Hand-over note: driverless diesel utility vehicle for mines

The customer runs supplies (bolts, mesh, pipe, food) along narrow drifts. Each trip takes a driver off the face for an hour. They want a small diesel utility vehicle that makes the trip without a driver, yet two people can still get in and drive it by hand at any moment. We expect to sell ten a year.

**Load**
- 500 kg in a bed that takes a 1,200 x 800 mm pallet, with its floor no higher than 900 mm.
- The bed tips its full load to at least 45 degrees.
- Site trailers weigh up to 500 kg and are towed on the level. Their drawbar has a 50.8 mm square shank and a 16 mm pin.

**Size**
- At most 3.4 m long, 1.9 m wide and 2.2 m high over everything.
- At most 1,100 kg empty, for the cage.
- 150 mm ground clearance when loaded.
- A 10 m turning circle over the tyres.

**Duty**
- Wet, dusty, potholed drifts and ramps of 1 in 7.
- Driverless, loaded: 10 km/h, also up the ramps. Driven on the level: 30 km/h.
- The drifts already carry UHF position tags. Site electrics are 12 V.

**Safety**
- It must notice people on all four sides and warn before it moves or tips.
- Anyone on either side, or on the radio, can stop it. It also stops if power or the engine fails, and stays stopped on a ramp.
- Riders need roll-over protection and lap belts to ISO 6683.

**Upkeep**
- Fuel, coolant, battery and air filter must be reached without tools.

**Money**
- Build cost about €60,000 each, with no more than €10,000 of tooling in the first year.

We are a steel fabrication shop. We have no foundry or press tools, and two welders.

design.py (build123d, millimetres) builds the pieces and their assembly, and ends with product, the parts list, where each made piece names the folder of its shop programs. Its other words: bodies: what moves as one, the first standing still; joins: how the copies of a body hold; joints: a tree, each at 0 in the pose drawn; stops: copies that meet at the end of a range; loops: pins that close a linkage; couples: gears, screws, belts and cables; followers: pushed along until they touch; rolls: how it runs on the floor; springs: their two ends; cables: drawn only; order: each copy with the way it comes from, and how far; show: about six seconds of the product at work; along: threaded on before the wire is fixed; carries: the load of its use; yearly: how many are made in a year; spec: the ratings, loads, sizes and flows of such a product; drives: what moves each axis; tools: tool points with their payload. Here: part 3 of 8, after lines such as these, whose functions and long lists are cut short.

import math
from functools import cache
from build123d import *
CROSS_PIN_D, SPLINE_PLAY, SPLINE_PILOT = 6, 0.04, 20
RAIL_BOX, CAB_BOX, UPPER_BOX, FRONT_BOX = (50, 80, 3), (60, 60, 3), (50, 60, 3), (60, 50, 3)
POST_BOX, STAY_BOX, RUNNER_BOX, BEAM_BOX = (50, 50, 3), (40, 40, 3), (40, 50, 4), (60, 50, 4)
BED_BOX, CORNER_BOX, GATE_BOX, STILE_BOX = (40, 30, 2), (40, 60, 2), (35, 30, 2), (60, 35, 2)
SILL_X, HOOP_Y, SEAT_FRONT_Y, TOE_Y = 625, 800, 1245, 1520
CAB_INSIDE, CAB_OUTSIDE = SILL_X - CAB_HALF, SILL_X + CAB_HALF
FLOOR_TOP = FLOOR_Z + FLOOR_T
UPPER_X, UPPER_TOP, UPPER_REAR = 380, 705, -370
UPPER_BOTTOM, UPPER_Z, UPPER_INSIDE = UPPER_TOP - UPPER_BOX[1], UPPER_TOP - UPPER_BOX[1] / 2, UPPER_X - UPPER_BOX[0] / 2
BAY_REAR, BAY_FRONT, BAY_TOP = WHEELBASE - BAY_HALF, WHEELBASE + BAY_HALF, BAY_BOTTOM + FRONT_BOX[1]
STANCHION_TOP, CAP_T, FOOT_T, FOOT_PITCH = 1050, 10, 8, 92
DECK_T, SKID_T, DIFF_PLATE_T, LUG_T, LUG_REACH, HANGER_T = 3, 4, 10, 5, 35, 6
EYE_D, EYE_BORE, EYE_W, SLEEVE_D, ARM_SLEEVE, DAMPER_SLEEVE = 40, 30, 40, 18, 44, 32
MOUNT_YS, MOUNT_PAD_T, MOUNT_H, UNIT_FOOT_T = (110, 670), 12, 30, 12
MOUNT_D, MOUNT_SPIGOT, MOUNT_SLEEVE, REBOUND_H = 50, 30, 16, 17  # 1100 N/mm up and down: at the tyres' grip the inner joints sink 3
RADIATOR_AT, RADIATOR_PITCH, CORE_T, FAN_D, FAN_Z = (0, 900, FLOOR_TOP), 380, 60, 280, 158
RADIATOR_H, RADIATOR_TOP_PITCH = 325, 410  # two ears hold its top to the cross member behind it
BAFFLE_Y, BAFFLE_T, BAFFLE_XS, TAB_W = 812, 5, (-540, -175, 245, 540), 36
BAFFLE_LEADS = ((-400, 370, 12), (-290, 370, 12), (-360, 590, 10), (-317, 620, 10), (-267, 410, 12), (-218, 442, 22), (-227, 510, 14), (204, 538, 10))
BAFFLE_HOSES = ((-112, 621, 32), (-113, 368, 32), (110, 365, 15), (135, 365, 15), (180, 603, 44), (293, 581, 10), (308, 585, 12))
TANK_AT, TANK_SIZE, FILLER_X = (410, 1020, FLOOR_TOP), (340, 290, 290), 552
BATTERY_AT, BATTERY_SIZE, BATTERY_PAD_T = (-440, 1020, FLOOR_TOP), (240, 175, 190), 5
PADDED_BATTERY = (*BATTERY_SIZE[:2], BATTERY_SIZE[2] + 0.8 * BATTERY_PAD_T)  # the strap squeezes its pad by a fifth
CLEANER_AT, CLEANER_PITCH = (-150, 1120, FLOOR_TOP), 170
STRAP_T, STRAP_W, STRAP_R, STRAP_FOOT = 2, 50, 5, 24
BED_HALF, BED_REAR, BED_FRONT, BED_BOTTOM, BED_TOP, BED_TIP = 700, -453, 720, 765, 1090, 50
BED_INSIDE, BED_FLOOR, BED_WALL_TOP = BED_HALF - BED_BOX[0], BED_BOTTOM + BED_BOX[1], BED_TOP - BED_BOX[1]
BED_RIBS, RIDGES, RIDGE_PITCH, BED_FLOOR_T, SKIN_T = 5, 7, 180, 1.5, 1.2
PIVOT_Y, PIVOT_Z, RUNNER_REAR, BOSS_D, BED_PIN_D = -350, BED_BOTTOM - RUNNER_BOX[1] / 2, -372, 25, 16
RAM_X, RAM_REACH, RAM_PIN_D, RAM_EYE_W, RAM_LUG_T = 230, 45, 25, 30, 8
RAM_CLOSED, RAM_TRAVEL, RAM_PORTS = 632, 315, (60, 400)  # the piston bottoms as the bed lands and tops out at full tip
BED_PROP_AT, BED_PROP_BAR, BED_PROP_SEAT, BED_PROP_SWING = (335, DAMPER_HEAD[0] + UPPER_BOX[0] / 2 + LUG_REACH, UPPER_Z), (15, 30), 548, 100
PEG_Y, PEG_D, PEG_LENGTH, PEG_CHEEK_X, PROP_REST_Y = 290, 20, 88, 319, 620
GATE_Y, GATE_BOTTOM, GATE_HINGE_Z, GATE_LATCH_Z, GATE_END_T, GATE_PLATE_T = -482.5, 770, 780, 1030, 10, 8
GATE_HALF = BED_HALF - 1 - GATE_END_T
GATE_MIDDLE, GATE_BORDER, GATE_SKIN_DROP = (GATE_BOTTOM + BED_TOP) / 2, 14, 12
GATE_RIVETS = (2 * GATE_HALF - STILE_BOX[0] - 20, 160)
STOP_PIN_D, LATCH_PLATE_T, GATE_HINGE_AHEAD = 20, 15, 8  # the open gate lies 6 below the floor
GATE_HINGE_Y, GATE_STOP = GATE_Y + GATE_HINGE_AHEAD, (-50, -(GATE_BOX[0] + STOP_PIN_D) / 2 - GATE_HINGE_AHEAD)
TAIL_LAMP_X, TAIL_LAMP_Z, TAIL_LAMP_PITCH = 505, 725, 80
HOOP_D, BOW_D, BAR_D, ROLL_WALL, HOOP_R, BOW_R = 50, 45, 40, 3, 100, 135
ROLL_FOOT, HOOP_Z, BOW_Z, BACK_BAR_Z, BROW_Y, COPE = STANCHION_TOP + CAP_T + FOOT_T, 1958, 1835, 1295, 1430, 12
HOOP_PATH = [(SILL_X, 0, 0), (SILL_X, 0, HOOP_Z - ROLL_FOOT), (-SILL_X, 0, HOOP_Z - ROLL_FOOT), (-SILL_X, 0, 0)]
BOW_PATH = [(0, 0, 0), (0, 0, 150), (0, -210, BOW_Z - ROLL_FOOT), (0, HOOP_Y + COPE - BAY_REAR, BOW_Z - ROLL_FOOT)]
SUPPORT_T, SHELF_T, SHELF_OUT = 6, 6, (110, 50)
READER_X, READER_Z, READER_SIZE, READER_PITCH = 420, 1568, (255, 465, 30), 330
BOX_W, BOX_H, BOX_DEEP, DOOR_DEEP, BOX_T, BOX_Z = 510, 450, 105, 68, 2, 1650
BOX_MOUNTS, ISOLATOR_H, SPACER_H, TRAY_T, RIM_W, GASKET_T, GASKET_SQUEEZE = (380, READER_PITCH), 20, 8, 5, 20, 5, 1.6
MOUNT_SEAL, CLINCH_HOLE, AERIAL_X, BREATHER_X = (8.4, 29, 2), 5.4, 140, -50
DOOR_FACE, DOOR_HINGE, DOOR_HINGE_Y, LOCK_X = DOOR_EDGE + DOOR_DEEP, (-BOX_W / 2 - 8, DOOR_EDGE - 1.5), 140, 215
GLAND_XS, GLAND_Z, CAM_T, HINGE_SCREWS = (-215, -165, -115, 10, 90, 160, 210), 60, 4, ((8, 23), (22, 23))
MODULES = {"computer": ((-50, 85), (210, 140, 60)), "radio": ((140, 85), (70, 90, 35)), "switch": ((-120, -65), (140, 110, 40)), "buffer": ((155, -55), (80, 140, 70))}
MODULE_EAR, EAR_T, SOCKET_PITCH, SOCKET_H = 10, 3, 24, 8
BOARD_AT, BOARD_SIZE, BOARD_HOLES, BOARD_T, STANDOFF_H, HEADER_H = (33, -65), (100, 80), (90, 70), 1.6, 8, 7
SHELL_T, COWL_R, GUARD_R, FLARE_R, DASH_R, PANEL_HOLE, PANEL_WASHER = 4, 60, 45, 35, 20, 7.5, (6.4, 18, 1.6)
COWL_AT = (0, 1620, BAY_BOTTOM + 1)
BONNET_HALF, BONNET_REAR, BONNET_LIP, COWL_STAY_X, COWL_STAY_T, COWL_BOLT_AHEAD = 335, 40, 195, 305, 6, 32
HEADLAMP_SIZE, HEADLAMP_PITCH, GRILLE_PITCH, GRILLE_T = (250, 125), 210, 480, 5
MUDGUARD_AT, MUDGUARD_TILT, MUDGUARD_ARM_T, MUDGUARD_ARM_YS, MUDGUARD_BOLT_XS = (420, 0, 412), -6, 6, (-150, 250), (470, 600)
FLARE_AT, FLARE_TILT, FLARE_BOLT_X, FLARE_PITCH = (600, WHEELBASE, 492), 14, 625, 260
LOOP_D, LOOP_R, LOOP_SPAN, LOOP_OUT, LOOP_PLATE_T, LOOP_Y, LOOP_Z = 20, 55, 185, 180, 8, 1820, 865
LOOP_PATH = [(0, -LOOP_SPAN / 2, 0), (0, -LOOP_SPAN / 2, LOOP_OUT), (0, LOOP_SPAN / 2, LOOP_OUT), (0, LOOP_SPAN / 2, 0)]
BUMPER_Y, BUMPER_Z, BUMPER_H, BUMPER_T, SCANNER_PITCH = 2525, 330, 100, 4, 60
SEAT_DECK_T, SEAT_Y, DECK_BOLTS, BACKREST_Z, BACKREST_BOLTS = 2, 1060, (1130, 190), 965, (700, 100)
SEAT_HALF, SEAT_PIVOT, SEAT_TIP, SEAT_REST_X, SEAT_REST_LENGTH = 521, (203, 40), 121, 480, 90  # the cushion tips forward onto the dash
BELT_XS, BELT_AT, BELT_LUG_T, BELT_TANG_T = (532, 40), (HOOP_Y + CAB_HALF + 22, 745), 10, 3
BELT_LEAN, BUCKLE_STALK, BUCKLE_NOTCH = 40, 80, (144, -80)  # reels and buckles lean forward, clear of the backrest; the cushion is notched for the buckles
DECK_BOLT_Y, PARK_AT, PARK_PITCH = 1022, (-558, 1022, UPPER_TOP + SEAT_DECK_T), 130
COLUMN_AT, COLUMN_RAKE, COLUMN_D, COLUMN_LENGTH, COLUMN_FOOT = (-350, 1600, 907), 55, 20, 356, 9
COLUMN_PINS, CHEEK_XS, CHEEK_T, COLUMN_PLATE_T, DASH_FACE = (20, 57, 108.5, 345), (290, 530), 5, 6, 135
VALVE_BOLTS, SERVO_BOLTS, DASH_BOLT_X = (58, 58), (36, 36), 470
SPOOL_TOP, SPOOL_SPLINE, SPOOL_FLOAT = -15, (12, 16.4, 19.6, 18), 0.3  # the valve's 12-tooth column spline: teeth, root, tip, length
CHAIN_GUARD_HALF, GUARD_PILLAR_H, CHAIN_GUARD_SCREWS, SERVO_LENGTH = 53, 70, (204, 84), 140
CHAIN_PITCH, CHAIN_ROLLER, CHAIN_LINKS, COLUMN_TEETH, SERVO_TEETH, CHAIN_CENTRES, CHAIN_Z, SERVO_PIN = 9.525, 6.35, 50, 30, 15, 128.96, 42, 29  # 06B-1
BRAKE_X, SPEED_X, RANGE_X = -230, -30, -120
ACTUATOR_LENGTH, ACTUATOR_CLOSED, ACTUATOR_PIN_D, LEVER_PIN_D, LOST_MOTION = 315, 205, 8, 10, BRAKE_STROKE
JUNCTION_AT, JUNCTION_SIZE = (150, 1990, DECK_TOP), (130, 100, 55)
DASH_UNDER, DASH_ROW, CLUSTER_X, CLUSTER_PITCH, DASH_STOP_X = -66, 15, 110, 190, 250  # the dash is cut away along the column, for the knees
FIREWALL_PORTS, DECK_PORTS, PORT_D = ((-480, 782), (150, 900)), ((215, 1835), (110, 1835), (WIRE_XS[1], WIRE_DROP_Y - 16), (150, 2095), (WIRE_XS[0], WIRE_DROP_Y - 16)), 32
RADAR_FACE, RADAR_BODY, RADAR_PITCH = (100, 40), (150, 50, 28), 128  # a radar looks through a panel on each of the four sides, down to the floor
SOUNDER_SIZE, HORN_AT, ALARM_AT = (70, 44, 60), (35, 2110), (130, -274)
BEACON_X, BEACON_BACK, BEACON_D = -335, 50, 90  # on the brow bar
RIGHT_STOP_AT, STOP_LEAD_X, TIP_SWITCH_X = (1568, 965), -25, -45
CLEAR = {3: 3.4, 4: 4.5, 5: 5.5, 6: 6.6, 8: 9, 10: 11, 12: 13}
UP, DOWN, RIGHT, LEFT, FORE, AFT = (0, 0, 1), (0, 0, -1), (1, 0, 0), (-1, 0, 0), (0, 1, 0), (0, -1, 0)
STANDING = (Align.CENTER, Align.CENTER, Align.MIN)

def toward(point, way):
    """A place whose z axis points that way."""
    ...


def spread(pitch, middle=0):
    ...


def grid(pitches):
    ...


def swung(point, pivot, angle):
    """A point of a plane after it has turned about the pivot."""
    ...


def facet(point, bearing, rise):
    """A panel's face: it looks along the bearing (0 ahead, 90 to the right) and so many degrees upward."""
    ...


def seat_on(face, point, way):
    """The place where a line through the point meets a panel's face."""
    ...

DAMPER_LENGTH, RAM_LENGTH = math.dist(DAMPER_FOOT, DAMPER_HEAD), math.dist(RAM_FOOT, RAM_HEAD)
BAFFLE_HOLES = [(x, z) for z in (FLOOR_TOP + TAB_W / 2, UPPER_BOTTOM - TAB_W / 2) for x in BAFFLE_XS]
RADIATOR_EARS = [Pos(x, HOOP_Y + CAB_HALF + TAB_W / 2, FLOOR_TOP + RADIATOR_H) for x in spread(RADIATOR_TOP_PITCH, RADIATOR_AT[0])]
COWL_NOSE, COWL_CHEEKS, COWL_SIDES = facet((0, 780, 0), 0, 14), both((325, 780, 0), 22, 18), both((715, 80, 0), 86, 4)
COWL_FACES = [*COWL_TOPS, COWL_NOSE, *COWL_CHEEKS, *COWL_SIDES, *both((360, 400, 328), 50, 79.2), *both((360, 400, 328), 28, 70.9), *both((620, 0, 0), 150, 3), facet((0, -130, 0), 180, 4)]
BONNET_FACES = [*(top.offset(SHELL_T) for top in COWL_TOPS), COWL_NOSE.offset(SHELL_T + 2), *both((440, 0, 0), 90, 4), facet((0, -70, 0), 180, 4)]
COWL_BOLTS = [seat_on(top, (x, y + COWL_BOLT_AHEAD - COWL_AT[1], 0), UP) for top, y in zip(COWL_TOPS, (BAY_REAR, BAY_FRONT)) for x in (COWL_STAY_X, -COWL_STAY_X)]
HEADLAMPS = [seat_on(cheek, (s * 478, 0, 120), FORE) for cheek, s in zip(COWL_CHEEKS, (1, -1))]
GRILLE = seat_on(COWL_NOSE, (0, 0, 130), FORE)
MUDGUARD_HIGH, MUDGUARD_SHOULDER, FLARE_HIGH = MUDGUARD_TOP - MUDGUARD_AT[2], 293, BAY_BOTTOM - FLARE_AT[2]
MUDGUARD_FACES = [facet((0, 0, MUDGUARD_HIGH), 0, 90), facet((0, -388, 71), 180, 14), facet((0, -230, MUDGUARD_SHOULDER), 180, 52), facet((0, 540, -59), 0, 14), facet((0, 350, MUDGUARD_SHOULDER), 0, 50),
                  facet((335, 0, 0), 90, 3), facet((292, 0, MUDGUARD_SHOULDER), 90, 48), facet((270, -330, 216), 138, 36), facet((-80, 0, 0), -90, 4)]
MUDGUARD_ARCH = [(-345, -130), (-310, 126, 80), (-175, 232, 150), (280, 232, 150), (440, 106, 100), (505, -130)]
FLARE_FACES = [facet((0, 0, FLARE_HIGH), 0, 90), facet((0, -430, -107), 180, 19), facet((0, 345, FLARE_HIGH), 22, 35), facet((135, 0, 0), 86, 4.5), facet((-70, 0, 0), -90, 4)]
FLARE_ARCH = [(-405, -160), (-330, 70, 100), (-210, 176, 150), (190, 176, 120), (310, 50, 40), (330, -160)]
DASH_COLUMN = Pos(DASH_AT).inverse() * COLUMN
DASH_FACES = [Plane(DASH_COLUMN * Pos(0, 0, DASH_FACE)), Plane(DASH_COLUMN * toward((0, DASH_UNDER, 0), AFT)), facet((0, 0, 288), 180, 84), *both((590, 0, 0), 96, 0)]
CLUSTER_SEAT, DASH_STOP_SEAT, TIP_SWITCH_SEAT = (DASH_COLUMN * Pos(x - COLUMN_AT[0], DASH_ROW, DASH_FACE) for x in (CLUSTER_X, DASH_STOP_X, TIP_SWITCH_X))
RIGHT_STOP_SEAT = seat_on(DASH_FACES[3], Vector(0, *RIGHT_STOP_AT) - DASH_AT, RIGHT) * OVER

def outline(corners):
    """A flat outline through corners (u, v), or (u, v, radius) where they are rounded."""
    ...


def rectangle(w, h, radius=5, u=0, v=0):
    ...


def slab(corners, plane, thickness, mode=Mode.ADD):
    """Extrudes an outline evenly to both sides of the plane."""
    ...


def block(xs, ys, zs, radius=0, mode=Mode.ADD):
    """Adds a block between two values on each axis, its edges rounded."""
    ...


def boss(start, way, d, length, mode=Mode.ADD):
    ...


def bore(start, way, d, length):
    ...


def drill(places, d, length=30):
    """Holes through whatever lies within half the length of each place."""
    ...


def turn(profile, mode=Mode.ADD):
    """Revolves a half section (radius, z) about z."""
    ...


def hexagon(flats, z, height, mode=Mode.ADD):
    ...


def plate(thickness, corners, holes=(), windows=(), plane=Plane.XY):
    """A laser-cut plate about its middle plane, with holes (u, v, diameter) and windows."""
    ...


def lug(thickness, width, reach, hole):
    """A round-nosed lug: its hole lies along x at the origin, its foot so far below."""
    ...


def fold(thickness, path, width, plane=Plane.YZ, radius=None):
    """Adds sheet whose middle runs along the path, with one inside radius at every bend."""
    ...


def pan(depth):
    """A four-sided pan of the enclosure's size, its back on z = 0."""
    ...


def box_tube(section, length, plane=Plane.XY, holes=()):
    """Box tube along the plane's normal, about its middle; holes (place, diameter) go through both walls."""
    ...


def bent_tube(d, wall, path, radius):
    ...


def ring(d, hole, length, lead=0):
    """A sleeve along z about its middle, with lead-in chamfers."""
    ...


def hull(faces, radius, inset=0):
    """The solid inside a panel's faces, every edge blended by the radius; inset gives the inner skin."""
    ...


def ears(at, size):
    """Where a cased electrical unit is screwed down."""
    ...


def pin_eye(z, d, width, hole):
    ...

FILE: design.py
def make_rebound_cushion():
    """Lies on the foot under a steel washer; the bolt clamps its sleeve, so the rubber is only ever pressed and the foot is captive."""
    foot, sleeve, spigot, rim = MOUNT_H + UNIT_FOOT_T, MOUNT_SLEEVE / 2, MOUNT_SPIGOT / 2, MOUNT_D / 2
    with BuildPart() as cushion:
        turn([(0, 0), (sleeve, 0), (sleeve, MOUNT_H), (spigot, MOUNT_H), (spigot, foot), (rim - 1, foot), (rim - 1, foot + REBOUND_H - 3), (rim, foot + REBOUND_H - 3), (rim, foot + REBOUND_H), (0, foot + REBOUND_H)])
        bore((0, 0, 0), UP, CLEAR[10], foot + REBOUND_H)
    return cushion.part


def make_radiator():
    with BuildPart() as radiator:
        block(spread(RADIATOR_PITCH + 24), spread(44), (0, EAR_T))
        for z in (2, RADIATOR_H - 40):
            block(spread(340), spread(CORE_T + 10), (z, z + 40), 8)
        block(spread(330), spread(CORE_T), (30, 295))
        for z in range(60, 280, 20):
            block(spread(320), (0, CORE_T / 2 + 4), spread(6, z))
        boss((0, 0, FAN_Z), AFT, FAN_D, 110)  # the shroud ducts the hot air out of the seat box
        bore((0, -50, FAN_Z), AFT, FAN_D - 6, 80)
        boss((0, -50, FAN_Z), AFT, 100, 55)  # fan motor
        block(spread(30, 120), (0, 60), (296, 320))
        boss((120, 60, 296), UP, 42, 44)  # filler cap
        drill([Pos(x, 0, 0) for x in spread(RADIATOR_PITCH)], CLEAR[8])
        for ear in RADIATOR_EARS:
            x, y, z = ear.position - RADIATOR_AT
            slab(rectangle(72, 48, 8, x - math.copysign(22, x), y + 11), Plane.XY.offset(z - EAR_T / 2), EAR_T)
            drill([Pos(x, y, z)], PANEL_HOLE)
    return radiator.part


def make_radiator_baffle():
    """A rubber wall round the fan's duct, so that the seat box draws only fresh air; it needs no grommets."""
    holes = [(RADIATOR_AT[0], FLOOR_TOP + FAN_Z, FAN_D + 1), *BAFFLE_LEADS, *BAFFLE_HOSES, *((x, z, CLEAR[6]) for x, z in BAFFLE_HOLES)]
    rear_leads = rectangle(10, 72, 4, -241, 576)
    return plate(BAFFLE_T, rectangle(2 * CAB_INSIDE - 2, UPPER_BOTTOM - FLOOR_TOP, 5, 0, (UPPER_BOTTOM + FLOOR_TOP) / 2), holes, [rear_leads], Plane.XZ)


def make_air_cleaner():
    with BuildPart() as cleaner:
        block(spread(CLEANER_PITCH + 24), spread(44), (0, EAR_T))
        turn([(0, 1), (60, 1), (60, 200), (65, 200), (65, 245, 14), (22, 245), (22, 275), (0, 275)])
        drill([Pos(x, 0, 0) for x in spread(CLEANER_PITCH)], CLEAR[8])
    return cleaner.part


def make_fuel_tank():
    w, d, h = TANK_SIZE
    with BuildPart() as tank:
        block(spread(w), spread(d), (0, h + 8), 30)
        block(spread(STRAP_W + 0.4), spread(d), (h, h + 8), mode=Mode.SUBTRACT)  # the strap's groove
        boss((FILLER_X - TANK_AT[0], 0, h - 30), UP, 48, UPPER_TOP + 40 - FLOOR_TOP - h)
        boss((FILLER_X - TANK_AT[0], 0, UPPER_TOP + 8 - FLOOR_TOP), UP, 58, 22)  # the filler cap stands beside the seat
        boss((-100, -70, h), UP, 50, 12)  # pick-up and level sender
    return tank.part


def make_battery():
    w, d, h = BATTERY_SIZE
    with BuildPart() as battery:
        block(spread(w), spread(d), (0, h), 6)
        for x in spread(w - 50):
            boss((x, -55, h), UP, 17, 18)
        for x in spread(STRAP_W + 80.4):
            block(spread(80, x), (-25, 70), (h, h + 12))  # vent covers
    return battery.part


def strap_path(size):
    half = [(size[1] / 2 + STRAP_FOOT + 14, STRAP_T / 2), (size[1] / 2 + STRAP_T / 2, STRAP_T / 2), (size[1] / 2 + STRAP_T / 2, size[2] + STRAP_T / 2)]
    return [(0, -y, z) for y, z in half] + [(0, y, z) for y, z in half[::-1]]


def strap(size):
    with BuildPart() as band:
        fold(STRAP_T, [corner[1:] for corner in strap_path(size)], STRAP_W, radius=STRAP_R - STRAP_T / 2)
        drill([Pos(0, y, 0) for y in spread(size[1] + 2 * STRAP_FOOT)], CLEAR[8])
    return band.part


def make_tank_strap():
    return strap(TANK_SIZE)


def make_battery_strap():
    return strap(PADDED_BATTERY)


def make_battery_pad():
    return plate(BATTERY_PAD_T, rectangle(STRAP_W - 1, BATTERY_SIZE[1] - 30, 3))


# Cargo bed

def make_bed_runner():
    length = BED_FRONT - RUNNER_REAR
    return box_tube(RUNNER_BOX, length, Plane.XZ, [(toward((0, y - RUNNER_REAR - length / 2, 0), RIGHT), d) for y, d in ((PIVOT_Y, BOSS_D), (PEG_Y, PEG_D))])


def make_hinge_boss():
    return ring(BOSS_D - 0.1, BED_PIN_D + 2, UPPER_BOX[0] - 3, 0.5)


def make_hinge_bush():
    hole, seat = BED_PIN_D / 2 + 0.05, BED_PIN_D / 2 + 1.02
    with BuildPart() as bush:
        turn([(hole, -16), (seat - 0.3, -16), (seat, -15), (seat, 0), (12, 0), (12, 1), (hole, 1)])
    return bush.part


def make_bed_prop():
    """At full tip its short horn passes under the runner's peg and the long one stops on it; the bed is then let down into the fork."""
    half, gap, seat = BED_PROP_BAR[1] / 2, PEG_D / 2 + 0.5, BED_PROP_SEAT - PEG_D / 2
    side = [(-half, half, 14), (seat - 50, half, 20), (seat - 20, gap + 12, 20)]
    fork = [(seat + 13, gap + 12, 4), (seat + 13, gap), (seat, gap, 10), (seat, -gap, 10), (seat + 47, -gap, 4), (seat + 47, -gap - 12, 4)]
    return plate(BED_PROP_BAR[0], side + fork + [(y, -z, r) for y, z, r in side[::-1]], [(0, 0, LEVER_PIN_D + 0.2)], plane=Plane.YZ)


def make_prop_lug():
    return lug(LUG_T, 32, LUG_REACH, LEVER_PIN_D + 0.3)


def make_prop_rest():
    """The stowed prop lies in its notch."""
    rail, gap, floor = UPPER_INSIDE - BED_PROP_AT[0], BED_PROP_BAR[0] / 2 + 1, -BED_PROP_BAR[1] / 2
    return plate(LUG_T, [(rail, floor - 14), (rail, 12), (gap + 4, 12), (gap, 0), (gap, floor), (-gap, floor), (-gap, 0), (-gap - 4, 12), (-18, 12, 3), (-18, floor - 14, 8)], plane=Plane.XZ)


def make_prop_peg():
    return ring(PEG_D, 0, PEG_LENGTH)


def make_peg_cheek():
    """Hangs from two bed ribs and carries the peg's inner end, so that the prop's fork is caught between it and the runner."""
    rear, front, top = RIB_YS[2] - PEG_Y - 15, RIB_YS[3] - PEG_Y + 15, BED_BOTTOM - PIVOT_Z
    return plate(HANGER_T, [(rear, top), (rear, 0, 5), (-50, -top - 5, 30), (50, -top - 5, 30), (front, 0, 5), (front, top)], [(0, 0, PEG_D + 0.2)], plane=Plane.YZ)


def make_ram_beam():
    return box_tube(BEAM_BOX, 2 * UPPER_X - RUNNER_BOX[0], Plane.YZ)


def make_bed_rib():
    return box_tube(BED_BOX, 2 * BED_INSIDE, Plane.YZ)


def make_bed_rail():
    return box_tube(BED_BOX, BED_FRONT - BED_REAR, Plane.XZ)


def make_bed_post():
    return box_tube(CORNER_BOX, BED_WALL_TOP - BED_FLOOR)


def make_bed_floor():
    return plate(BED_FLOOR_T, rectangle(2 * BED_INSIDE - 4, BED_FRONT - BED_REAR - 10))


def make_floor_ridge():
    with BuildPart() as ridge:
        fold(SKIN_T, [(-25, 0), (-25, 9), (25, 9), (25, 0)], BED_FRONT - BED_REAR - 60, Plane.XZ)
    return ridge.part


def make_bed_side():
    high = BED_WALL_TOP + 6 - GATE_BOTTOM
    with BuildPart() as side:
        fold(SKIN_T, [(0, 0), (0, 24), (9, 60), (9, high - 70), (0, high - 18), (0, high)], BED_FRONT - BED_REAR - 2 * CORNER_BOX[1] + 20, Plane.XZ)
    return side.part


def make_bed_liner():
    high = BED_WALL_TOP + 14 - BED_FLOOR
    with BuildPart() as liner:
        fold(SKIN_T, [(0, 0), (0, 100), (-12, 118), (-12, 150), (0, 168), (0, high)], BED_FRONT - BED_REAR - 90, Plane.XZ)
    return liner.part


def make_headboard():
    return plate(SKIN_T, rectangle(2 * BED_INSIDE - 1, BED_WALL_TOP - BED_BOTTOM - 6), plane=Plane.XZ)


def make_rail_plug():
    w, h, wall = BED_BOX
    with BuildPart() as plug:
        slab(rectangle(w, h, 2 * wall), Plane.XY.offset(1.5), 3)
        slab(rectangle(w - 3 * wall, h - 3 * wall, wall), Plane.XY.offset(-7), 14)
        for z in (-3.5, -7.5, -11.5):  # the ribs stand 0.3 proud of the tube's bore
            slab(rectangle(w - 2 * wall + 0.6, h - 2 * wall + 0.6, wall + 1), Plane.XY.offset(z), 2)
    return plug.part


def make_gate_hinge_plate():
    y, z = GATE_STOP
    return plate(GATE_PLATE_T, [(y - 19, z - 19, 16), (y + 22, z - 19, 16), (24, -12, 12), (64, -12, 5), (64, 34, 5), (-10, 34, 14), (y - 19, z + 12, 16)], [(0, 0, 12.2), (y, z, STOP_PIN_D + 0.2)], plane=Plane.YZ)


def make_gate_latch_plate():
    return plate(LATCH_PLATE_T, rectangle(92, 40, 10, 26), [(0, 0, 16)], plane=Plane.YZ)


def make_gate_stop():
    return ring(STOP_PIN_D, 0, GATE_PLATE_T + GATE_END_T)


def make_tail_lamp_plate():
    high = BED_BOTTOM + 20 - TAIL_LAMP_Z
    return plate(DECK_T, rectangle(120, high + 20, 5, 0, high / 2 - 10), [(x, 0, CLEAR[5]) for x in spread(TAIL_LAMP_PITCH)], plane=Plane.XZ)


def make_tail_lamp():
    with BuildPart() as lamp:
        slab(rectangle(135, 48, 12), Plane.XY.offset(18), 36)
        fillet(lamp.edges().group_by(Axis.Z)[-1], 8)
        drill([Pos(x, 0, 0) for x in spread(TAIL_LAMP_PITCH)], 5, 24)
    return lamp.part


def make_gate_rail():
    return box_tube(GATE_BOX, 2 * GATE_HALF, Plane.YZ)


def make_gate_end():
    """About its pivot."""
    rear, front = spread(GATE_BOX[0], -GATE_HINGE_AHEAD)
    top = BED_TOP - GATE_HINGE_Z
    corners = [(rear, -14, 4), (14, -14, 13), (14, 12, 6), (front, 20, 6), (front, top, 4), (rear, top, 4)]
    return plate(GATE_END_T, corners, [(0, 0, 10), (-GATE_HINGE_AHEAD, GATE_LATCH_Z - GATE_HINGE_Z, 9.5)], plane=Plane.YZ)


def make_gate_block():
    """Stops the shut gate where the latch pins meet their holes."""
    gap = BED_REAR - GATE_Y - GATE_BOX[0] / 2
    return plate(GATE_END_T, rectangle(gap, 36, 0, -gap / 2), plane=Plane.YZ)


def make_gate_stile():
    inward = GATE_HALF - (STILE_BOX[0] + GATE_RIVETS[0]) / 2
    return box_tube(STILE_BOX, BED_TOP - GATE_BOTTOM - 2 * GATE_BOX[1], holes=[(toward((-inward, 0, z), FORE), CLEAR[6]) for z in spread(GATE_RIVETS[1])])


def gate_sheet(holes):
    return plate(SKIN_T, rectangle(2 * (GATE_HALF - GATE_BORDER), BED_TOP - GATE_BOTTOM - 2 * GATE_SKIN_DROP, 3), holes, plane=Plane.XZ)


def make_gate_skin():
    return gate_sheet([(x, z + GATE_SKIN_DROP, CLEAR[6]) for x, z in grid(GATE_RIVETS)])


def make_gate_liner():
    return gate_sheet([])


def make_gate_rivet():
    """As set: its blind head has spread inside the stile."""
    grip = SKIN_T + STILE_BOX[2]
    with BuildPart() as rivet:
        turn([(1.8, -grip - 5), (3.2, -grip - 5), (4.5, -grip - 2), (4.5, -grip), (3.2, -grip), (3.2, 0), (6.5, 0), (6.2, 1.2), (3.5, 2.2), (1.8, 2.2)])
    return rivet.part


def make_gate_pivot():
    with BuildPart() as screw:
        turn([(0, -14), (5, -14), (5, 0), (6, 0), (6, 10), (9, 10), (9, 18), (0, 18)])
        hexagon(6, 14, 4, Mode.SUBTRACT)
    return screw.part


def make_latch_body():
    with BuildPart() as body:
        hexagon(19, 0, 8)
        boss((0, 0, 0), DOWN, 16, LATCH_PLATE_T)
        boss((0, 0, 8), UP, 15, 14)
        drill([Pos(0, 0, 0)], 8.1, 60)
        bore((0, 0, 2), UP, 11.1, 14)
    return body.part


def make_latch_pin():
    with BuildPart() as pin:
        turn([(0, -LATCH_PLATE_T - 9), (3, -LATCH_PLATE_T - 9), (4, -LATCH_PLATE_T - 8), (4, 2), (5.5, 2), (5.5, 6), (4, 6), (4, 22), (8, 22), (9, 32), (15, 35), (15, 44, 5), (0, 44)])
    return pin.part


def make_ram_barrel():
    with BuildPart() as barrel:
        turn([(0, 29), (28, 29), (30, 31), (30, RAM_TRAVEL + 165), (0, RAM_TRAVEL + 165)])
        block(spread(RAM_EYE_W), spread(40), (0, 30))
        pin_eye(0, 50, RAM_EYE_W, RAM_PIN_D + 0.2)
        for z in RAM_PORTS:
            boss((0, 0, z), FORE, 25, 40)
        block(spread(44), (20, 40), spread(50, RAM_PORTS[0] + 5))  # load-holding valve
        bore((0, 0, 51), UP, 50, RAM_TRAVEL + 40)
        bore((0, 0, 51), UP, 30.1, RAM_CLOSED)
    return barrel.part


def make_ram_rod():
    tail = 51 + RAM_LENGTH - RAM_CLOSED
    with BuildPart() as rod:
        turn([(0, tail), (24.95, tail), (24.95, tail + 40), (15, tail + 40), (15, RAM_LENGTH - 30), (13, RAM_LENGTH - 18), (0, RAM_LENGTH - 18)])
        pin_eye(RAM_LENGTH, 50, RAM_EYE_W, RAM_PIN_D + 0.2)
    return rod.part


# Roll frame and what it carries

def make_roll_foot():
    return plate(FOOT_T, rectangle(70, FOOT_PITCH + 32, 12), [(0, y, CLEAR[10]) for y in spread(FOOT_PITCH)] + [(0, 0, 14)])


def make_roll_hoop():
    return bent_tube(HOOP_D, ROLL_WALL, HOOP_PATH, HOOP_R)


def make_roll_bow():
    with BuildPart() as bow:
        add(bent_tube(BOW_D, ROLL_WALL, BOW_PATH, BOW_R))
        drill([Pos(0, HOOP_Y - BAY_REAR, BOW_Z - ROLL_FOOT)], HOOP_D, 2 * BOW_D)
    return bow.part


def coped_bar(d, way):
    """A bar across the roll frame, each end notched to sit on a tube that runs that way."""
    with BuildPart() as bar:
        add(ring(BAR_D, BAR_D - 2 * ROLL_WALL, 2 * (SILL_X - COPE)), rotation=(0, 90, 0))
        drill([toward((x, 0, 0), way) for x in spread(2 * SILL_X)], d, 2 * BAR_D)
    return bar.part


def make_back_bar():
    return coped_bar(HOOP_D, UP)


def make_brow_bar():
    return coped_bar(BOW_D, FORE)


def make_enclosure_support():
    low, high = BACK_BAR_Z + BAR_D / 2 - BOX_Z, HOOP_Z - HOOP_D / 2 - BOX_Z
    holes = [(0, z, CLEAR[8]) for middle in (0, READER_Z - BOX_Z) for z in spread(READER_PITCH, middle)]
    return plate(SUPPORT_T, rectangle(50, high - low, 0, 0, (high + low) / 2), holes, plane=Plane.XZ)


def make_lamp_shelf():
    reach = math.hypot(*SHELF_OUT)
    return plate(SHELF_T, [(18, -20), (reach + 20, -20, 15), (reach + 20, 20, 15), (18, 20)], [(0, 0, HOOP_D + 0.2), (reach, 0, CLEAR[8])])


def make_work_lamp():
    with BuildPart() as lamp:
        block(spread(165), (-30, 40), (12, 127), 16)
        boss((0, 0, 0), UP, 30, 16)
        block(spread(170), (-40, -14), (0, 130), mode=Mode.SUBTRACT)
        drill([Pos(0, 0, 0)], 8)
    return lamp.part

def make_work_lamp_lens():
    with BuildPart() as lens:
        slab(rectangle(165, 115, 16, 0, 69.5), Plane.XZ.offset(25), 22)
        fillet(lens.edges().group_by(Axis.Y)[0], 10)
    return lens.part


def make_camera():
    with BuildPart() as camera:
        block(spread(80), spread(80), (8, 85), 10)
        boss((0, 0, 0), UP, 30, 10)
        boss((0, -38, 47), AFT, 44, 16)
        drill([Pos(0, 0, 0)], 8)
    return camera.part


def make_stop_station():
    with BuildPart() as station:
        block(spread(90), spread(70), (-105, 0), 8)
        boss((-45, 0, -55), LEFT, 30, 11)
        drill([Pos(0, 0, 0)], 8)
    return station.part


def make_stop_head():
    with BuildPart() as head:
        turn([(0, 11), (9, 11), (9, 20), (20, 20), (20, 39, 9), (0, 39)])
    return head.part


def make_stop_body():
    with BuildPart() as body:
        turn([(0, -47), (10, -47), (10, -14), (11, -14), (11, 0), (15, 0), (15, 11), (0, 11)])
    return body.part


def make_tag_reader():
    w, h, d = READER_SIZE
    with BuildPart() as reader:
        block(spread(w), spread(h), (0, d), 5)
        drill([Pos(0, y, 0) for y in spread(READER_PITCH)], 8)
        drill([toward((x, h / 2, 12), FORE) for x in spread(w - 60)], 5, 24)
    return reader.part


def make_reader_cap():
    w, _, d = READER_SIZE
    with BuildPart() as cap:
        fold(BOX_T, [(BOX_T / 2, 1), (BOX_T / 2, d + 3), (-28, d + 3)], w)
        drill([toward((x, 0, 12), FORE) for x in spread(w - 60)], CLEAR[5])
    return cap.part


def hinge_screws(side):
    """Where the hinges are screwed to the box (-1) or to its door (1)."""
    return [(middle + side * y, DOOR_HINGE[1] + side * z) for middle in spread(2 * DOOR_HINGE_Y) for y, z in HINGE_SCREWS]


def make_enclosure():
    with BuildPart() as box:
        add(pan(BOX_DEEP))
        drill([Pos(x, y, 0) for x, y in grid(BOX_MOUNTS)], CLEAR[8])
        drill([toward((x, -BOX_H / 2, GLAND_Z), FORE) for x in (*GLAND_XS, BREATHER_X)] + [toward((AERIAL_X, BOX_H / 2, GLAND_Z), FORE)], 20.4)
        drill([toward((-BOX_W / 2, y, z), LEFT) for y, z in hinge_screws(-1)], CLINCH_HOLE)
    return box.part


def make_enclosure_rim():
    return plate(BOX_T, rectangle(BOX_W, BOX_H, 2), windows=[rectangle(BOX_W - 2 * RIM_W, BOX_H - 2 * RIM_W, 8)])


def make_corner_seal():
    """Fills the bend relief at a corner of the box or of its door."""
    with BuildPart() as seal:
        block((-12, -1.5), (-12, -1.5), (1.5, 12))
        with Locations((-BOX_W / 2, -BOX_H / 2)):
            add(pan(DOOR_DEEP), mode=Mode.SUBTRACT)
    return seal.part


def make_door_gasket():
    """Closed-cell nitrile foam, which the door's rim squeezes by a third."""
    return plate(GASKET_T, rectangle(BOX_W - 12, BOX_H - 12, 12), windows=[rectangle(BOX_W - 28, BOX_H - 28, 4)])


def make_enclosure_door():
    with BuildPart() as door:
        add(pan(DOOR_DEEP))
        drill([Pos(LOCK_X, 0, 0)], 20.4)
        drill([toward((-BOX_W / 2, -y, DOOR_FACE - z), LEFT) for y, z in hinge_screws(1)], CLINCH_HOLE)
    return door.part


def make_hinge_leaf():
    """The fixed half of a door hinge, with its pin along y and a stop for the open door."""
    with BuildPart() as leaf:
        boss((0, -30, 0), FORE, 14, 30)
        boss((0, 0, 0), FORE, 7, 31)
        boss((0, 30.4, 0), FORE, 12, 3)
        block((3, 7), (-30, 0), (-10, 0))
        block((3, 8), (-30, 0), (-34, -6))
        block((-18, 0), (-12, -1), (-3, 3))
        block((-18, -11), (-12, 20), (-3, 3))
        drill([toward((6, -y, -z), LEFT) for y, z in HINGE_SCREWS], CLEAR[4])
    return leaf.part


def make_hinge_knuckle():
    with BuildPart() as leaf:
        boss((0, 0.1, 0), FORE, 14, 30)
        block((3, 7), (0.1, 30.1), (0, 10))
        block((3, 8), (0.1, 30.1), (6, 34))
        bore((0, 0, 0), FORE, 7.1, 31)
        drill([toward((6, y, z), LEFT) for y, z in HINGE_SCREWS], CLEAR[4])
    return leaf.part


def make_clinch_nut():
    """Squeezed into the wall from inside; its closed end keeps the box tight."""
    with BuildPart() as nut:
        turn([(0, -1.4), (CLINCH_HOLE / 2 + 0.02, -1.4), (CLINCH_HOLE / 2 + 0.02, 0), (4, 0), (4, 2.5), (3, 2.5), (3, 10), (0, 10)])
        bore((0, 0, -1.4), UP, 4, 9)
    return nut.part


def make_lock_body():
    with BuildPart() as body:
        turn([(4.05, -18), (10, -18), (10, 0), (14, 0), (12, 4), (4.05, 4)])
    return body.part


def make_lock_spindle():
    cam = BOX_DEEP - DOOR_FACE
    with BuildPart() as spindle:
        turn([(0, cam), (7, cam), (7, -18.1), (4, -18.1), (4, 4.1), (8, 4.1), (8, 7), (0, 7)])
        block(spread(9), spread(9), (cam - CAM_T + 0.5, cam))
        block(spread(2), spread(20), (5.5, 8), mode=Mode.SUBTRACT)
        drill([Pos(0, 0, cam)], 6, 24)
    return spindle.part


def make_lock_cam():
    tongue, ramp = rectangle(46, 22, 8, 12), 2
    with BuildPart() as cam:
        slab(tongue, Plane.XY.offset((CAM_T + ramp) / 2), CAM_T - ramp)
        loft([Pos(0, 0, ramp) * outline(tongue), outline(rectangle(34, 10, 2, 12))])  # a ramp all round draws the door onto its gasket
        block(spread(9.1), spread(9.1), (0, CAM_T), mode=Mode.SUBTRACT)
    return cam.part


def make_gland():
    with BuildPart() as gland:
        turn([(0, -9), (10, -9), (10, 0), (11, 0), (11, 27, 4), (0, 27)])
        hexagon(25, 0, 6)
        hexagon(25, 8, 10)
        drill([Pos(0, 0, 0)], 14, 60)
    return gland.part


def make_aerial():
    with BuildPart() as aerial:
        turn([(0, -12), (10, -12), (10, 0), (26, 0), (23, 16, 8), (0, 16)])
    return aerial.part


def make_breather():
    with BuildPart() as breather:
        turn([(0, -9), (10, -9), (10, 0), (11, 0), (11, 12, 3), (0, 12)])
        hexagon(25, 0, 6)
    return breather.part


def make_grommet(panel):
    lip, neck = PORT_D / 2 + 3, PORT_D / 2
    with BuildPart() as grommet:
        turn([(12, -3), (neck - 0.5, -3), (neck + 1.5, 0), (neck, 0), (neck, panel), (lip, panel), (lip, panel + 2), (12, panel + 2)])
    return grommet.part


def make_isolator():
    with BuildPart() as buffer:
        Cylinder(15, ISOLATOR_H, align=STANDING)
        drill([Pos(0, 0, 0), Pos(0, 0, ISOLATOR_H)], 8, 19)
    return buffer.part


def make_tray_spacer():
    return ring(SLEEVE_D, CLEAR[8], SPACER_H, 0.5)


def module_screws():
    return [ear for at, size in MODULES.values() for ear in ears(at, size)]


def make_tray():
    holes = [(x, y, CLEAR[8]) for x, y in grid(BOX_MOUNTS)] + [(x, y, 5) for x, y in module_screws()] + [(BOARD_AT[0] + x, BOARD_AT[1] + y, 3) for x, y in grid(BOARD_HOLES)]
    return plate(TRAY_T, rectangle(440, 370, 10), holes)


def sockets(size):
    """The middles of the keyed sockets on a unit's face, row by row from its lower edge."""
    w, h, _ = size
    across, rows = w // SOCKET_PITCH, 4 if size == JUNCTION_SIZE else 1 if w > 200 else 2
    return [((k - (across - 1) / 2) * SOCKET_PITCH, 16 - h / 2 + n * SOCKET_PITCH) for n in range(rows) for k in range(across)]


def make_module(size, fins=0):
    """A cased electrical unit with two ears."""
    w, h, d = size
    with BuildPart() as unit:
        block(spread(w), spread(h), (0, d), 3)
        block(spread(w + 4 * MODULE_EAR - 4), spread(h / 2), (0, EAR_T))
        for k in range(fins):
            block(spread(6, (k - (fins - 1) / 2) * 14), (sockets(size)[-1][1] + 16, h), (d - 10, d), mode=Mode.SUBTRACT)
        with Locations(*[(x, y, d) for x, y in sockets(size)]):
            Cylinder(8, SOCKET_H, align=STANDING)
        drill([Pos(x, 0, 0) for x in spread(w + 2 * MODULE_EAR)], CLEAR[5])
    return unit.part


def make_stop_board():
    with BuildPart() as board:
        with BuildSketch():
            Rectangle(*BOARD_SIZE)
            with Locations(*grid(BOARD_HOLES)):
                Circle(1.6, mode=Mode.SUBTRACT)
        extrude(amount=BOARD_T)
    return board.part


def make_standoff():
    with BuildPart() as standoff:
        hexagon(5.5, 0, STANDOFF_H)
        boss((0, 0, 0), DOWN, 3, 6)
        bore((0, 0, STANDOFF_H), DOWN, 3, 6)
    return standoff.part


# Bodywork

def sole(radius):
    """Closes a panel's solid well below its trimmed rim."""
    return facet((0, 0, -radius - 40), 0, -90)


def cowl_solid(inset):
    return hull([*COWL_FACES, sole(COWL_R)], COWL_R, inset)


def cowl_top_cuts():
    return [rectangle(540, 440, 40, 0, 380)] + [rectangle(82, FOOT_PITCH + 44, 16, x, BAY_REAR - COWL_AT[1]) for x in spread(2 * SILL_X)]


def cowl_front_cuts():
    return [rectangle(400, 56, 16, 0, GRILLE.position.Z)] + [rectangle(165, 92, 20, lamp.position.X, lamp.position.Z) for lamp in HEADLAMPS]


def make_cowl():
    with BuildPart() as cowl:
        add(cowl_solid(0))
        add(cowl_solid(SHELL_T), mode=Mode.SUBTRACT)
        block(spread(2000), (0, 1000), (0, 500), mode=Mode.INTERSECT)
        for cut in cowl_top_cuts():
            slab(cut, Plane.XY.offset(350), 300, Mode.SUBTRACT)
        for cut in cowl_front_cuts():
            slab(cut, Plane.XZ.offset(-720), 240, Mode.SUBTRACT)
        drill(COWL_BOLTS + [GRILLE * Pos(x, 0, 0) for x in spread(GRILLE_PITCH)], 8.5)
        drill([lamp * Pos(x, 0, 0) for lamp in HEADLAMPS for x in spread(HEADLAMP_PITCH)], CLEAR[6])
        drill([seat_on(COWL_SIDES[0], (0, LOOP_Y - COWL_AT[1], z - COWL_AT[2]), RIGHT) for z in spread(LOOP_SPAN, LOOP_Z)], LOOP_D + 5)
    return cowl.part


def bonnet_solid(inset):
    return hull([*BONNET_FACES, sole(COWL_R)], COWL_R - 10, inset)


def make_bonnet():
    with BuildPart() as bonnet:
        add(bonnet_solid(0))
        add(bonnet_solid(SHELL_T), mode=Mode.SUBTRACT)
        block(spread(2 * BONNET_HALF), (BONNET_REAR, 1000), (BONNET_LIP, 500), mode=Mode.INTERSECT)
        drill(COWL_BOLTS, PANEL_HOLE)
    return bonnet.part


def make_grille():
    slots = [rectangle(170, 10, 4, x, y) for x in spread(200) for y in (-18, 0, 18)]
    return plate(GRILLE_T, [(-290, 48, 8), (-255, -35, 20), (0, -55, 300), (255, -35, 20), (290, 48, 8)], [(x, 0, CLEAR[6]) for x in spread(GRILLE_PITCH)], slots)


def make_headlamp():
    with BuildPart() as lamp:
        slab(rectangle(*HEADLAMP_SIZE, 32), Plane.XY.offset(8), 16)
        fillet(lamp.edges().group_by(Axis.Z)[-1], 11)
        with BuildSketch():
            RectangleRounded(160, 82, 24)
        with BuildSketch(Plane.XY.offset(-55)):
            RectangleRounded(70, 50, 20)
        loft()  # reflector bowl
        drill([Pos(x, 0, 0) for x in spread(HEADLAMP_PITCH)], 6, 24)
    return lamp.part


def make_loop_plate():
    return plate(LOOP_PLATE_T, rectangle(90, LOOP_SPAN + 36, 10, -25), [(0, z, CLEAR[8]) for z in spread(LOOP_SPAN)], plane=Plane.YZ)


def make_wing_loop():
    with BuildPart() as loop:
        add(bent_tube(LOOP_D, 0, LOOP_PATH, LOOP_R))
        for y in spread(LOOP_SPAN):
            bore((0, y, 0), UP, 8, 16)
            bore((0, y, 0), UP, 6.8, 20)
    return loop.part


def arch_solid(faces, tilt, radius, inset):
    """A wheel arch's solid, standing on its slanted rim."""
    return hull([*(Plane(Rot(-tilt, 0, 0) * face.location) for face in faces), sole(radius)], radius, inset)


def arch_cut(corners, tilt):
    return [(*swung((y, z), (0, 0), -tilt), *radius) for y, z, *radius in corners]


def wheel_arch(faces, tilt, radius, opening, bolts, side):
    with BuildPart() as arch:
        add(arch_solid(faces, tilt, radius, 0))
        add(arch_solid(faces, tilt, radius, SHELL_T), mode=Mode.SUBTRACT)
        block((8, 500), spread(2000), (0, 500), mode=Mode.INTERSECT)
        slab(arch_cut(opening, tilt), Plane.YZ.offset(arch.part.bounding_box().max.X), 200, Mode.SUBTRACT)
        drill([Rot(-tilt, 0, 0) * Pos(bolt) for bolt in bolts], PANEL_HOLE)
        if side < 0:
            mirror(about=Plane.YZ, mode=Mode.REPLACE)
    return arch.part


def mudguard(side):
    bolts = [(x - MUDGUARD_AT[0], y, MUDGUARD_HIGH) for x in MUDGUARD_BOLT_XS for y in MUDGUARD_ARM_YS]
    return wheel_arch(MUDGUARD_FACES, MUDGUARD_TILT, GUARD_R, MUDGUARD_ARCH, bolts, side)


def flare(side):
    return wheel_arch(FLARE_FACES, FLARE_TILT, FLARE_R, FLARE_ARCH, [(FLARE_BOLT_X - FLARE_AT[0], y, FLARE_HIGH) for y in spread(FLARE_PITCH)], side)


def make_right_mudguard():
    return mudguard(1)


def make_left_mudguard():
    return mudguard(-1)


def make_right_flare():
    return flare(1)


def make_left_flare():
    return flare(-1)


def dash_solid(inset):
    return hull([*DASH_FACES, facet((0, DASH_R + 40, 0), 0, 0)], DASH_R, inset)


def dash_cuts():
    """The lever's gate, the window for the instruments and the glove box."""
    return [rectangle(26, 74, 11, RANGE_X, 238), rectangle(165, 52, 9, CLUSTER_X, (CLUSTER_SEAT * Pos(0, 0, -SHELL_T / 2)).position.Z), rectangle(170, 80, 18, 410, 120)]


def make_dash():
    with BuildPart() as dash:
        add(dash_solid(0))
        add(dash_solid(SHELL_T), mode=Mode.SUBTRACT)
        block(spread(2000), (-500, 0), spread(1000), mode=Mode.INTERSECT)
        for cut in dash_cuts():
            slab(cut, Plane.XZ.offset(120), 200, Mode.SUBTRACT)
        drill([DASH_COLUMN * Pos(0, 0, DASH_FACE)], 40)
        drill([DASH_COLUMN * Pos(x - COLUMN_AT[0], 0, DASH_FACE) for x in spread(2 * DASH_BOLT_X)], PANEL_HOLE)
        drill([CLUSTER_SEAT * Pos(x, 0, 0) for x in spread(CLUSTER_PITCH)], CLEAR[5])
        drill([DASH_STOP_SEAT, TIP_SWITCH_SEAT], 22.5)
        drill([RIGHT_STOP_SEAT * Pos(x, 0, 0) for x in (0, STOP_LEAD_X)], CLEAR[8])
    return dash.part


def make_instrument_cluster():
    with BuildPart() as cluster:
        slab(rectangle(215, 110, 14), Plane.XY.offset(6), 12)
        slab(rectangle(158, 78, 14), Plane.XY.offset(-20), 40)
        for x, d in ((-45, 76), (25, 42), (72, 42)):
            drill([Pos(x, 12, 12)], d, 4)
        for x in (25, 72):  # rocker switches for the front drive and the differential lock
            block(spread(34, x), (-42, -22), (10, 17), 2)
        drill([Pos(x, 0, 0) for x in spread(CLUSTER_PITCH)], 5, 19)
    return cluster.part


def make_seat_deck():
    """Its hatch lies over the battery, the fuse box, the air cleaner and the radiator's cap."""
    half, rear, front = CAB_INSIDE - 1, -265, 220
    notches = [corner for x in sorted(s * x for x in BELT_XS for s in (1, -1)) for corner in ((x - 12, rear), (x - 12, rear + 85, 5), (x + 12, rear + 85, 5), (x + 12, rear))]
    holes = [(x, y + DECK_BOLT_Y - SEAT_Y, PANEL_HOLE) for x, y in grid(DECK_BOLTS)] + [(PARK_AT[0], y - SEAT_Y, CLEAR[8]) for y in spread(PARK_PITCH, PARK_AT[1])]
    holes.append((FILLER_X, TANK_AT[1] - SEAT_Y, 64))
    tongue = BUCKLE_NOTCH[0] / 2 + 10
    hatch = [(tongue, BUCKLE_NOTCH[1] + 10, 25), (tongue, -135, 25), (490, -135, 25), (490, 150, 25)]
    return plate(SEAT_DECK_T, [(-half, rear, 8), *notches, (half, rear, 8), (half, front, 8), (-half, front, 8)], holes, [hatch + [(-x, y, r) for x, y, r in hatch[::-1]]])


def make_seat_lug():
    return lug(GATE_PLATE_T, 28, SEAT_PIVOT[1], 12.2)


def make_seat_rest():
    return box_tube(STAY_BOX, SEAT_REST_LENGTH, Plane.XZ)


def make_seat_cushion():
    with BuildPart() as seat:
        block(spread(1010), (-157, 190), (0, 40))
        for x in spread(484):
            block(spread(524, x), (-168, 230), (8, 95), 40)
        slab(rectangle(BUCKLE_NOTCH[0], 200, 20, 0, BUCKLE_NOTCH[1] - 100), Plane.XY, 200, Mode.SUBTRACT)
        boss((-SEAT_HALF, *SEAT_PIVOT), RIGHT, 24, 2 * SEAT_HALF)
        drill([toward((x, *SEAT_PIVOT), RIGHT) for x in spread(2 * SEAT_HALF)], 10, 40)
    return seat.part


def make_belt_lug():
    foot = UPPER_BOTTOM + 8 - BELT_AT[1]
    return plate(BELT_LUG_T, [(-22, foot), (-8, foot), (22, -40), (22, 20, 18), (-22, 20, 18)], [(0, 0, 12)], plane=Plane.YZ)


def belt_tang(reach):
    """The anchor plate of a reel or a buckle, about its bolt; y runs along the belt."""
    slab(rectangle(36, reach + 36, 12, 0, reach / 2), Plane.XY.offset(BELT_TANG_T / 2), BELT_TANG_T)
    drill([Pos(0, 0, 0)], CLEAR[12])


def make_belt_reel():
    """With its webbing wound in and the tongue standing out."""
    with BuildPart() as reel:
        belt_tang(24)
        block((-20, 32), (24, 88), spread(60, BELT_TANG_T / 2), 8)
        block(spread(3, 20), (86, 96), spread(54, BELT_TANG_T / 2))
        block(spread(3, 20), (96, 118), spread(28, BELT_TANG_T / 2))
        block(spread(6, 20), (102, 112), spread(16, BELT_TANG_T / 2), mode=Mode.SUBTRACT)
    return reel.part


def make_belt_buckle():
    with BuildPart() as buckle:
        belt_tang(BUCKLE_STALK)
        block((-18, 28), (BUCKLE_STALK, BUCKLE_STALK + 76), spread(28, BELT_TANG_T / 2), 7)
        block((-10, 20), (BUCKLE_STALK + 44, BUCKLE_STALK + 76), spread(4), mode=Mode.SUBTRACT)
    return buckle.part


def make_main_switch():
    with BuildPart() as switch:
        turn([(0, -45), (27, -45), (27, 0), (11, 0), (11, 14), (6.05, 14), (6.05, -6), (9.05, -6), (9.05, -10), (0, -10)])
        for x in spread(30):
            boss((x, 0, -45), DOWN, 16, 24)  # terminals
    return switch.part


def make_main_switch_key():
    with BuildPart() as key:
        turn([(0, -9.9), (9, -9.9), (9, -6.1), (6, -6.1), (6, 18), (0, 18)])
        block(spread(20), spread(8), (15, 40), 3)
        drill([toward((0, 0, 32), FORE)], 7)  # for a padlock
    return key.part


def make_backrest():
    with BuildPart() as back:
        slab([(0, -95), (60, -95), (42, 290), (0, 290)], Plane.YZ, 1030)
        fillet(back.edges(), 19)
        drill([toward((x, 0, z), FORE) for x, z in grid(BACKREST_BOLTS)], 8, 40)
    return back.part


def make_parking_ratchet():
    with BuildPart() as base:
        block(spread(36), spread(PARK_PITCH + 24), (0, 16))
        block(spread(30), (-45, 45), (10, 70), 6)
        block(spread(12.4), (-60, 60), (35, 80), mode=Mode.SUBTRACT)
        boss((-10, -20, 47), RIGHT, 10.5, 20)
        drill([Pos(0, y, 0) for y in spread(PARK_PITCH)], 8, 32)
    return base.part


def make_parking_lever():
    with BuildPart() as lever:
        slab([(-31, 36, 10), (130, 62), (130, 84), (-31, 58, 10)], Plane.YZ, 12)
        boss((0, 120, 71), (0, 6, 1), 28, 120)
        bore((-10, -20, 47), RIGHT, 10.6, 20)
    return lever.part


def make_scanner():
    with BuildPart() as scanner:
        block(spread(100), spread(96), (0, 85), 6)
        drill([Pos(x, -10, 0) for x in spread(SCANNER_PITCH)], 6, 24)
    return scanner.part


def make_scanner_window():
    with BuildPart() as hood:
        turn([(0, 85), (38, 85), (46, 140), (46, 152, 5), (0, 152)])
    return hood.part


def make_radar():
    """About the back of the panel that it looks through."""
    with BuildPart() as radar:
        slab(rectangle(*RADAR_BODY[:2], 8), Plane.XY.offset(-RADAR_BODY[2] / 2), RADAR_BODY[2])
        slab(rectangle(*RADAR_FACE, 8), Plane.XY.offset(1.5), 3)
        drill([Pos(x, 0, 0) for x in spread(RADAR_PITCH)], 5, 20)
    return radar.part


def make_sounder():
    w, d, h = SOUNDER_SIZE
    with BuildPart() as sounder:
        block(spread(w), spread(d), (0, h), 6)
        with Locations(toward((0, d / 2, h / 2), AFT)):
            Cone(22, 6, 14, align=STANDING, mode=Mode.SUBTRACT)
        drill([Pos(0, 0, 0)], 8)
    return sounder.part


def make_beacon():
    with BuildPart() as beacon:
        turn([(0, 0), (BEACON_D / 2, 0), (BEACON_D / 2, 22), (BEACON_D / 2 - 4, 22), (BEACON_D / 2 - 8, 80, 16), (0, 80)])
        drill([Pos(0, 0, 0)], 8)
    return beacon.part


def make_beacon_shelf():
    return plate(SHELF_T, rectangle(60, BEACON_BACK + 40, 10, 0, BEACON_BACK / 2 - 5), [(0, 0, CLEAR[8])])


def make_tipping_knob():
    """Held to the right it raises the bed and held to the left it lowers it; it springs back to off."""
    with BuildPart() as knob:
        boss((0, 0, 11), UP, 28, 5)
        block(spread(10), (-14, 28), (14, 32), 3)
    return knob.part


# Controls

def make_steering_shaft():
    with BuildPart() as shaft:
        boss((0, 0, COLUMN_FOOT), UP, COLUMN_D, COLUMN_LENGTH)
        drill([toward((0, 0, z), FORE) for z in COLUMN_PINS], CROSS_PIN_D)
    return shaft.part


def make_column_bush():
    hole = COLUMN_D / 2 + 0.1
    with BuildPart() as bush:
        turn([(hole, -14), (12, -14), (12.54, -13.5), (12.54, 0), (15.5, 0), (15.5, 3), (hole + 0.5, 3), (hole, 2.5)])
    return bush.part


def make_steering_valve():
    with BuildPart() as valve:
        block(spread(80), spread(80), (-80, 0), 4)
        boss((0, 0, -78), DOWN, 76, 34)
        bore((0, 0, 0), DOWN, 32.1, 30)
        bore((0, 0, -19.9), DOWN, 40.1, 10.2)
        drill([Pos(x, y, 0) for x, y in grid(VALVE_BOLTS)], 8, 36)
    return valve.part


def spool_spline(play, mode):
    teeth, root, tip, length = SPOOL_SPLINE
    corners = [swung((d / 2 + play, 0), (0, 0), (k + share) * 360 / teeth) for k in range(teeth) for d, share in ((root, -0.4), (tip, -0.1), (tip, 0.1), (root, 0.4))]
    extrude(Plane.XY.offset(SPOOL_TOP + 1) * outline(corners), length + 3 * play, dir=DOWN, mode=mode)


def make_valve_spool():
    """The column's spline floats in it, and gives it nothing but torque."""
    low = -COLUMN_PLATE_T - 30
    with BuildPart() as spool:
        turn([(0, low), (20, low), (20, low + 10), (16, low + 10), (16, SPOOL_TOP), (0, SPOOL_TOP)])
        spool_spline(SPOOL_FLOAT, Mode.SUBTRACT)
    return spool.part


def make_column_stub():
    """Pinned to the steering shaft; its neck runs in the lower bush and its shoulder stands on that bush's flange."""
    neck, socket = COLUMN_D / 2, COLUMN_D / 2 + 0.03
    with BuildPart() as stub:
        turn([(0, SPOOL_TOP + 1), (neck, SPOOL_TOP + 1), (neck, 3.1), (16, 3.1), (16, 32), (socket, 32), (socket, COLUMN_FOOT), (0, COLUMN_FOOT)])
        spool_spline(0, Mode.ADD)
        drill([toward((0, 0, COLUMN_PINS[0]), FORE)], CROSS_PIN_D, 40)
    return stub.part


def make_column_collar():
    """Takes a pull on the wheel; it stands 1.5 under the upper bush, more than the welded bracket can be off."""
    with BuildPart() as collar:
        add(ring(32, COLUMN_D + 0.06, 14, 0.5))
        drill([toward((0, 0, 0), FORE)], CROSS_PIN_D, 40)
    return collar.part


def make_steering_motor():
    with BuildPart() as motor:
        turn([(0, -SERVO_LENGTH), (24, -SERVO_LENGTH), (24, -124), (29, -124), (29, -55), (31, -55), (31, 0), (13, 0), (13, 3), (0, 3)])
        drill([Pos(0, 0, 0)], 12.1, 40)
        bore((0, 0, -13.9), DOWN, 18.1, 6.2)
        drill([Pos(x, y, 0) for x, y in grid(SERVO_BOLTS)], 5, 26)
    return motor.part


def make_steering_motor_shaft():
    low = -COLUMN_PLATE_T - 20
    with BuildPart() as shaft:
        turn([(0, low), (9, low), (9, low + 6), (6, low + 6), (6, CHAIN_Z + 3), (0, CHAIN_Z + 3)])
        drill([toward((0, 0, SERVO_PIN), FORE)], 4)
    return shaft.part


def pitch_radius(teeth):
    return CHAIN_PITCH / 2 / math.sin(math.pi / teeth)
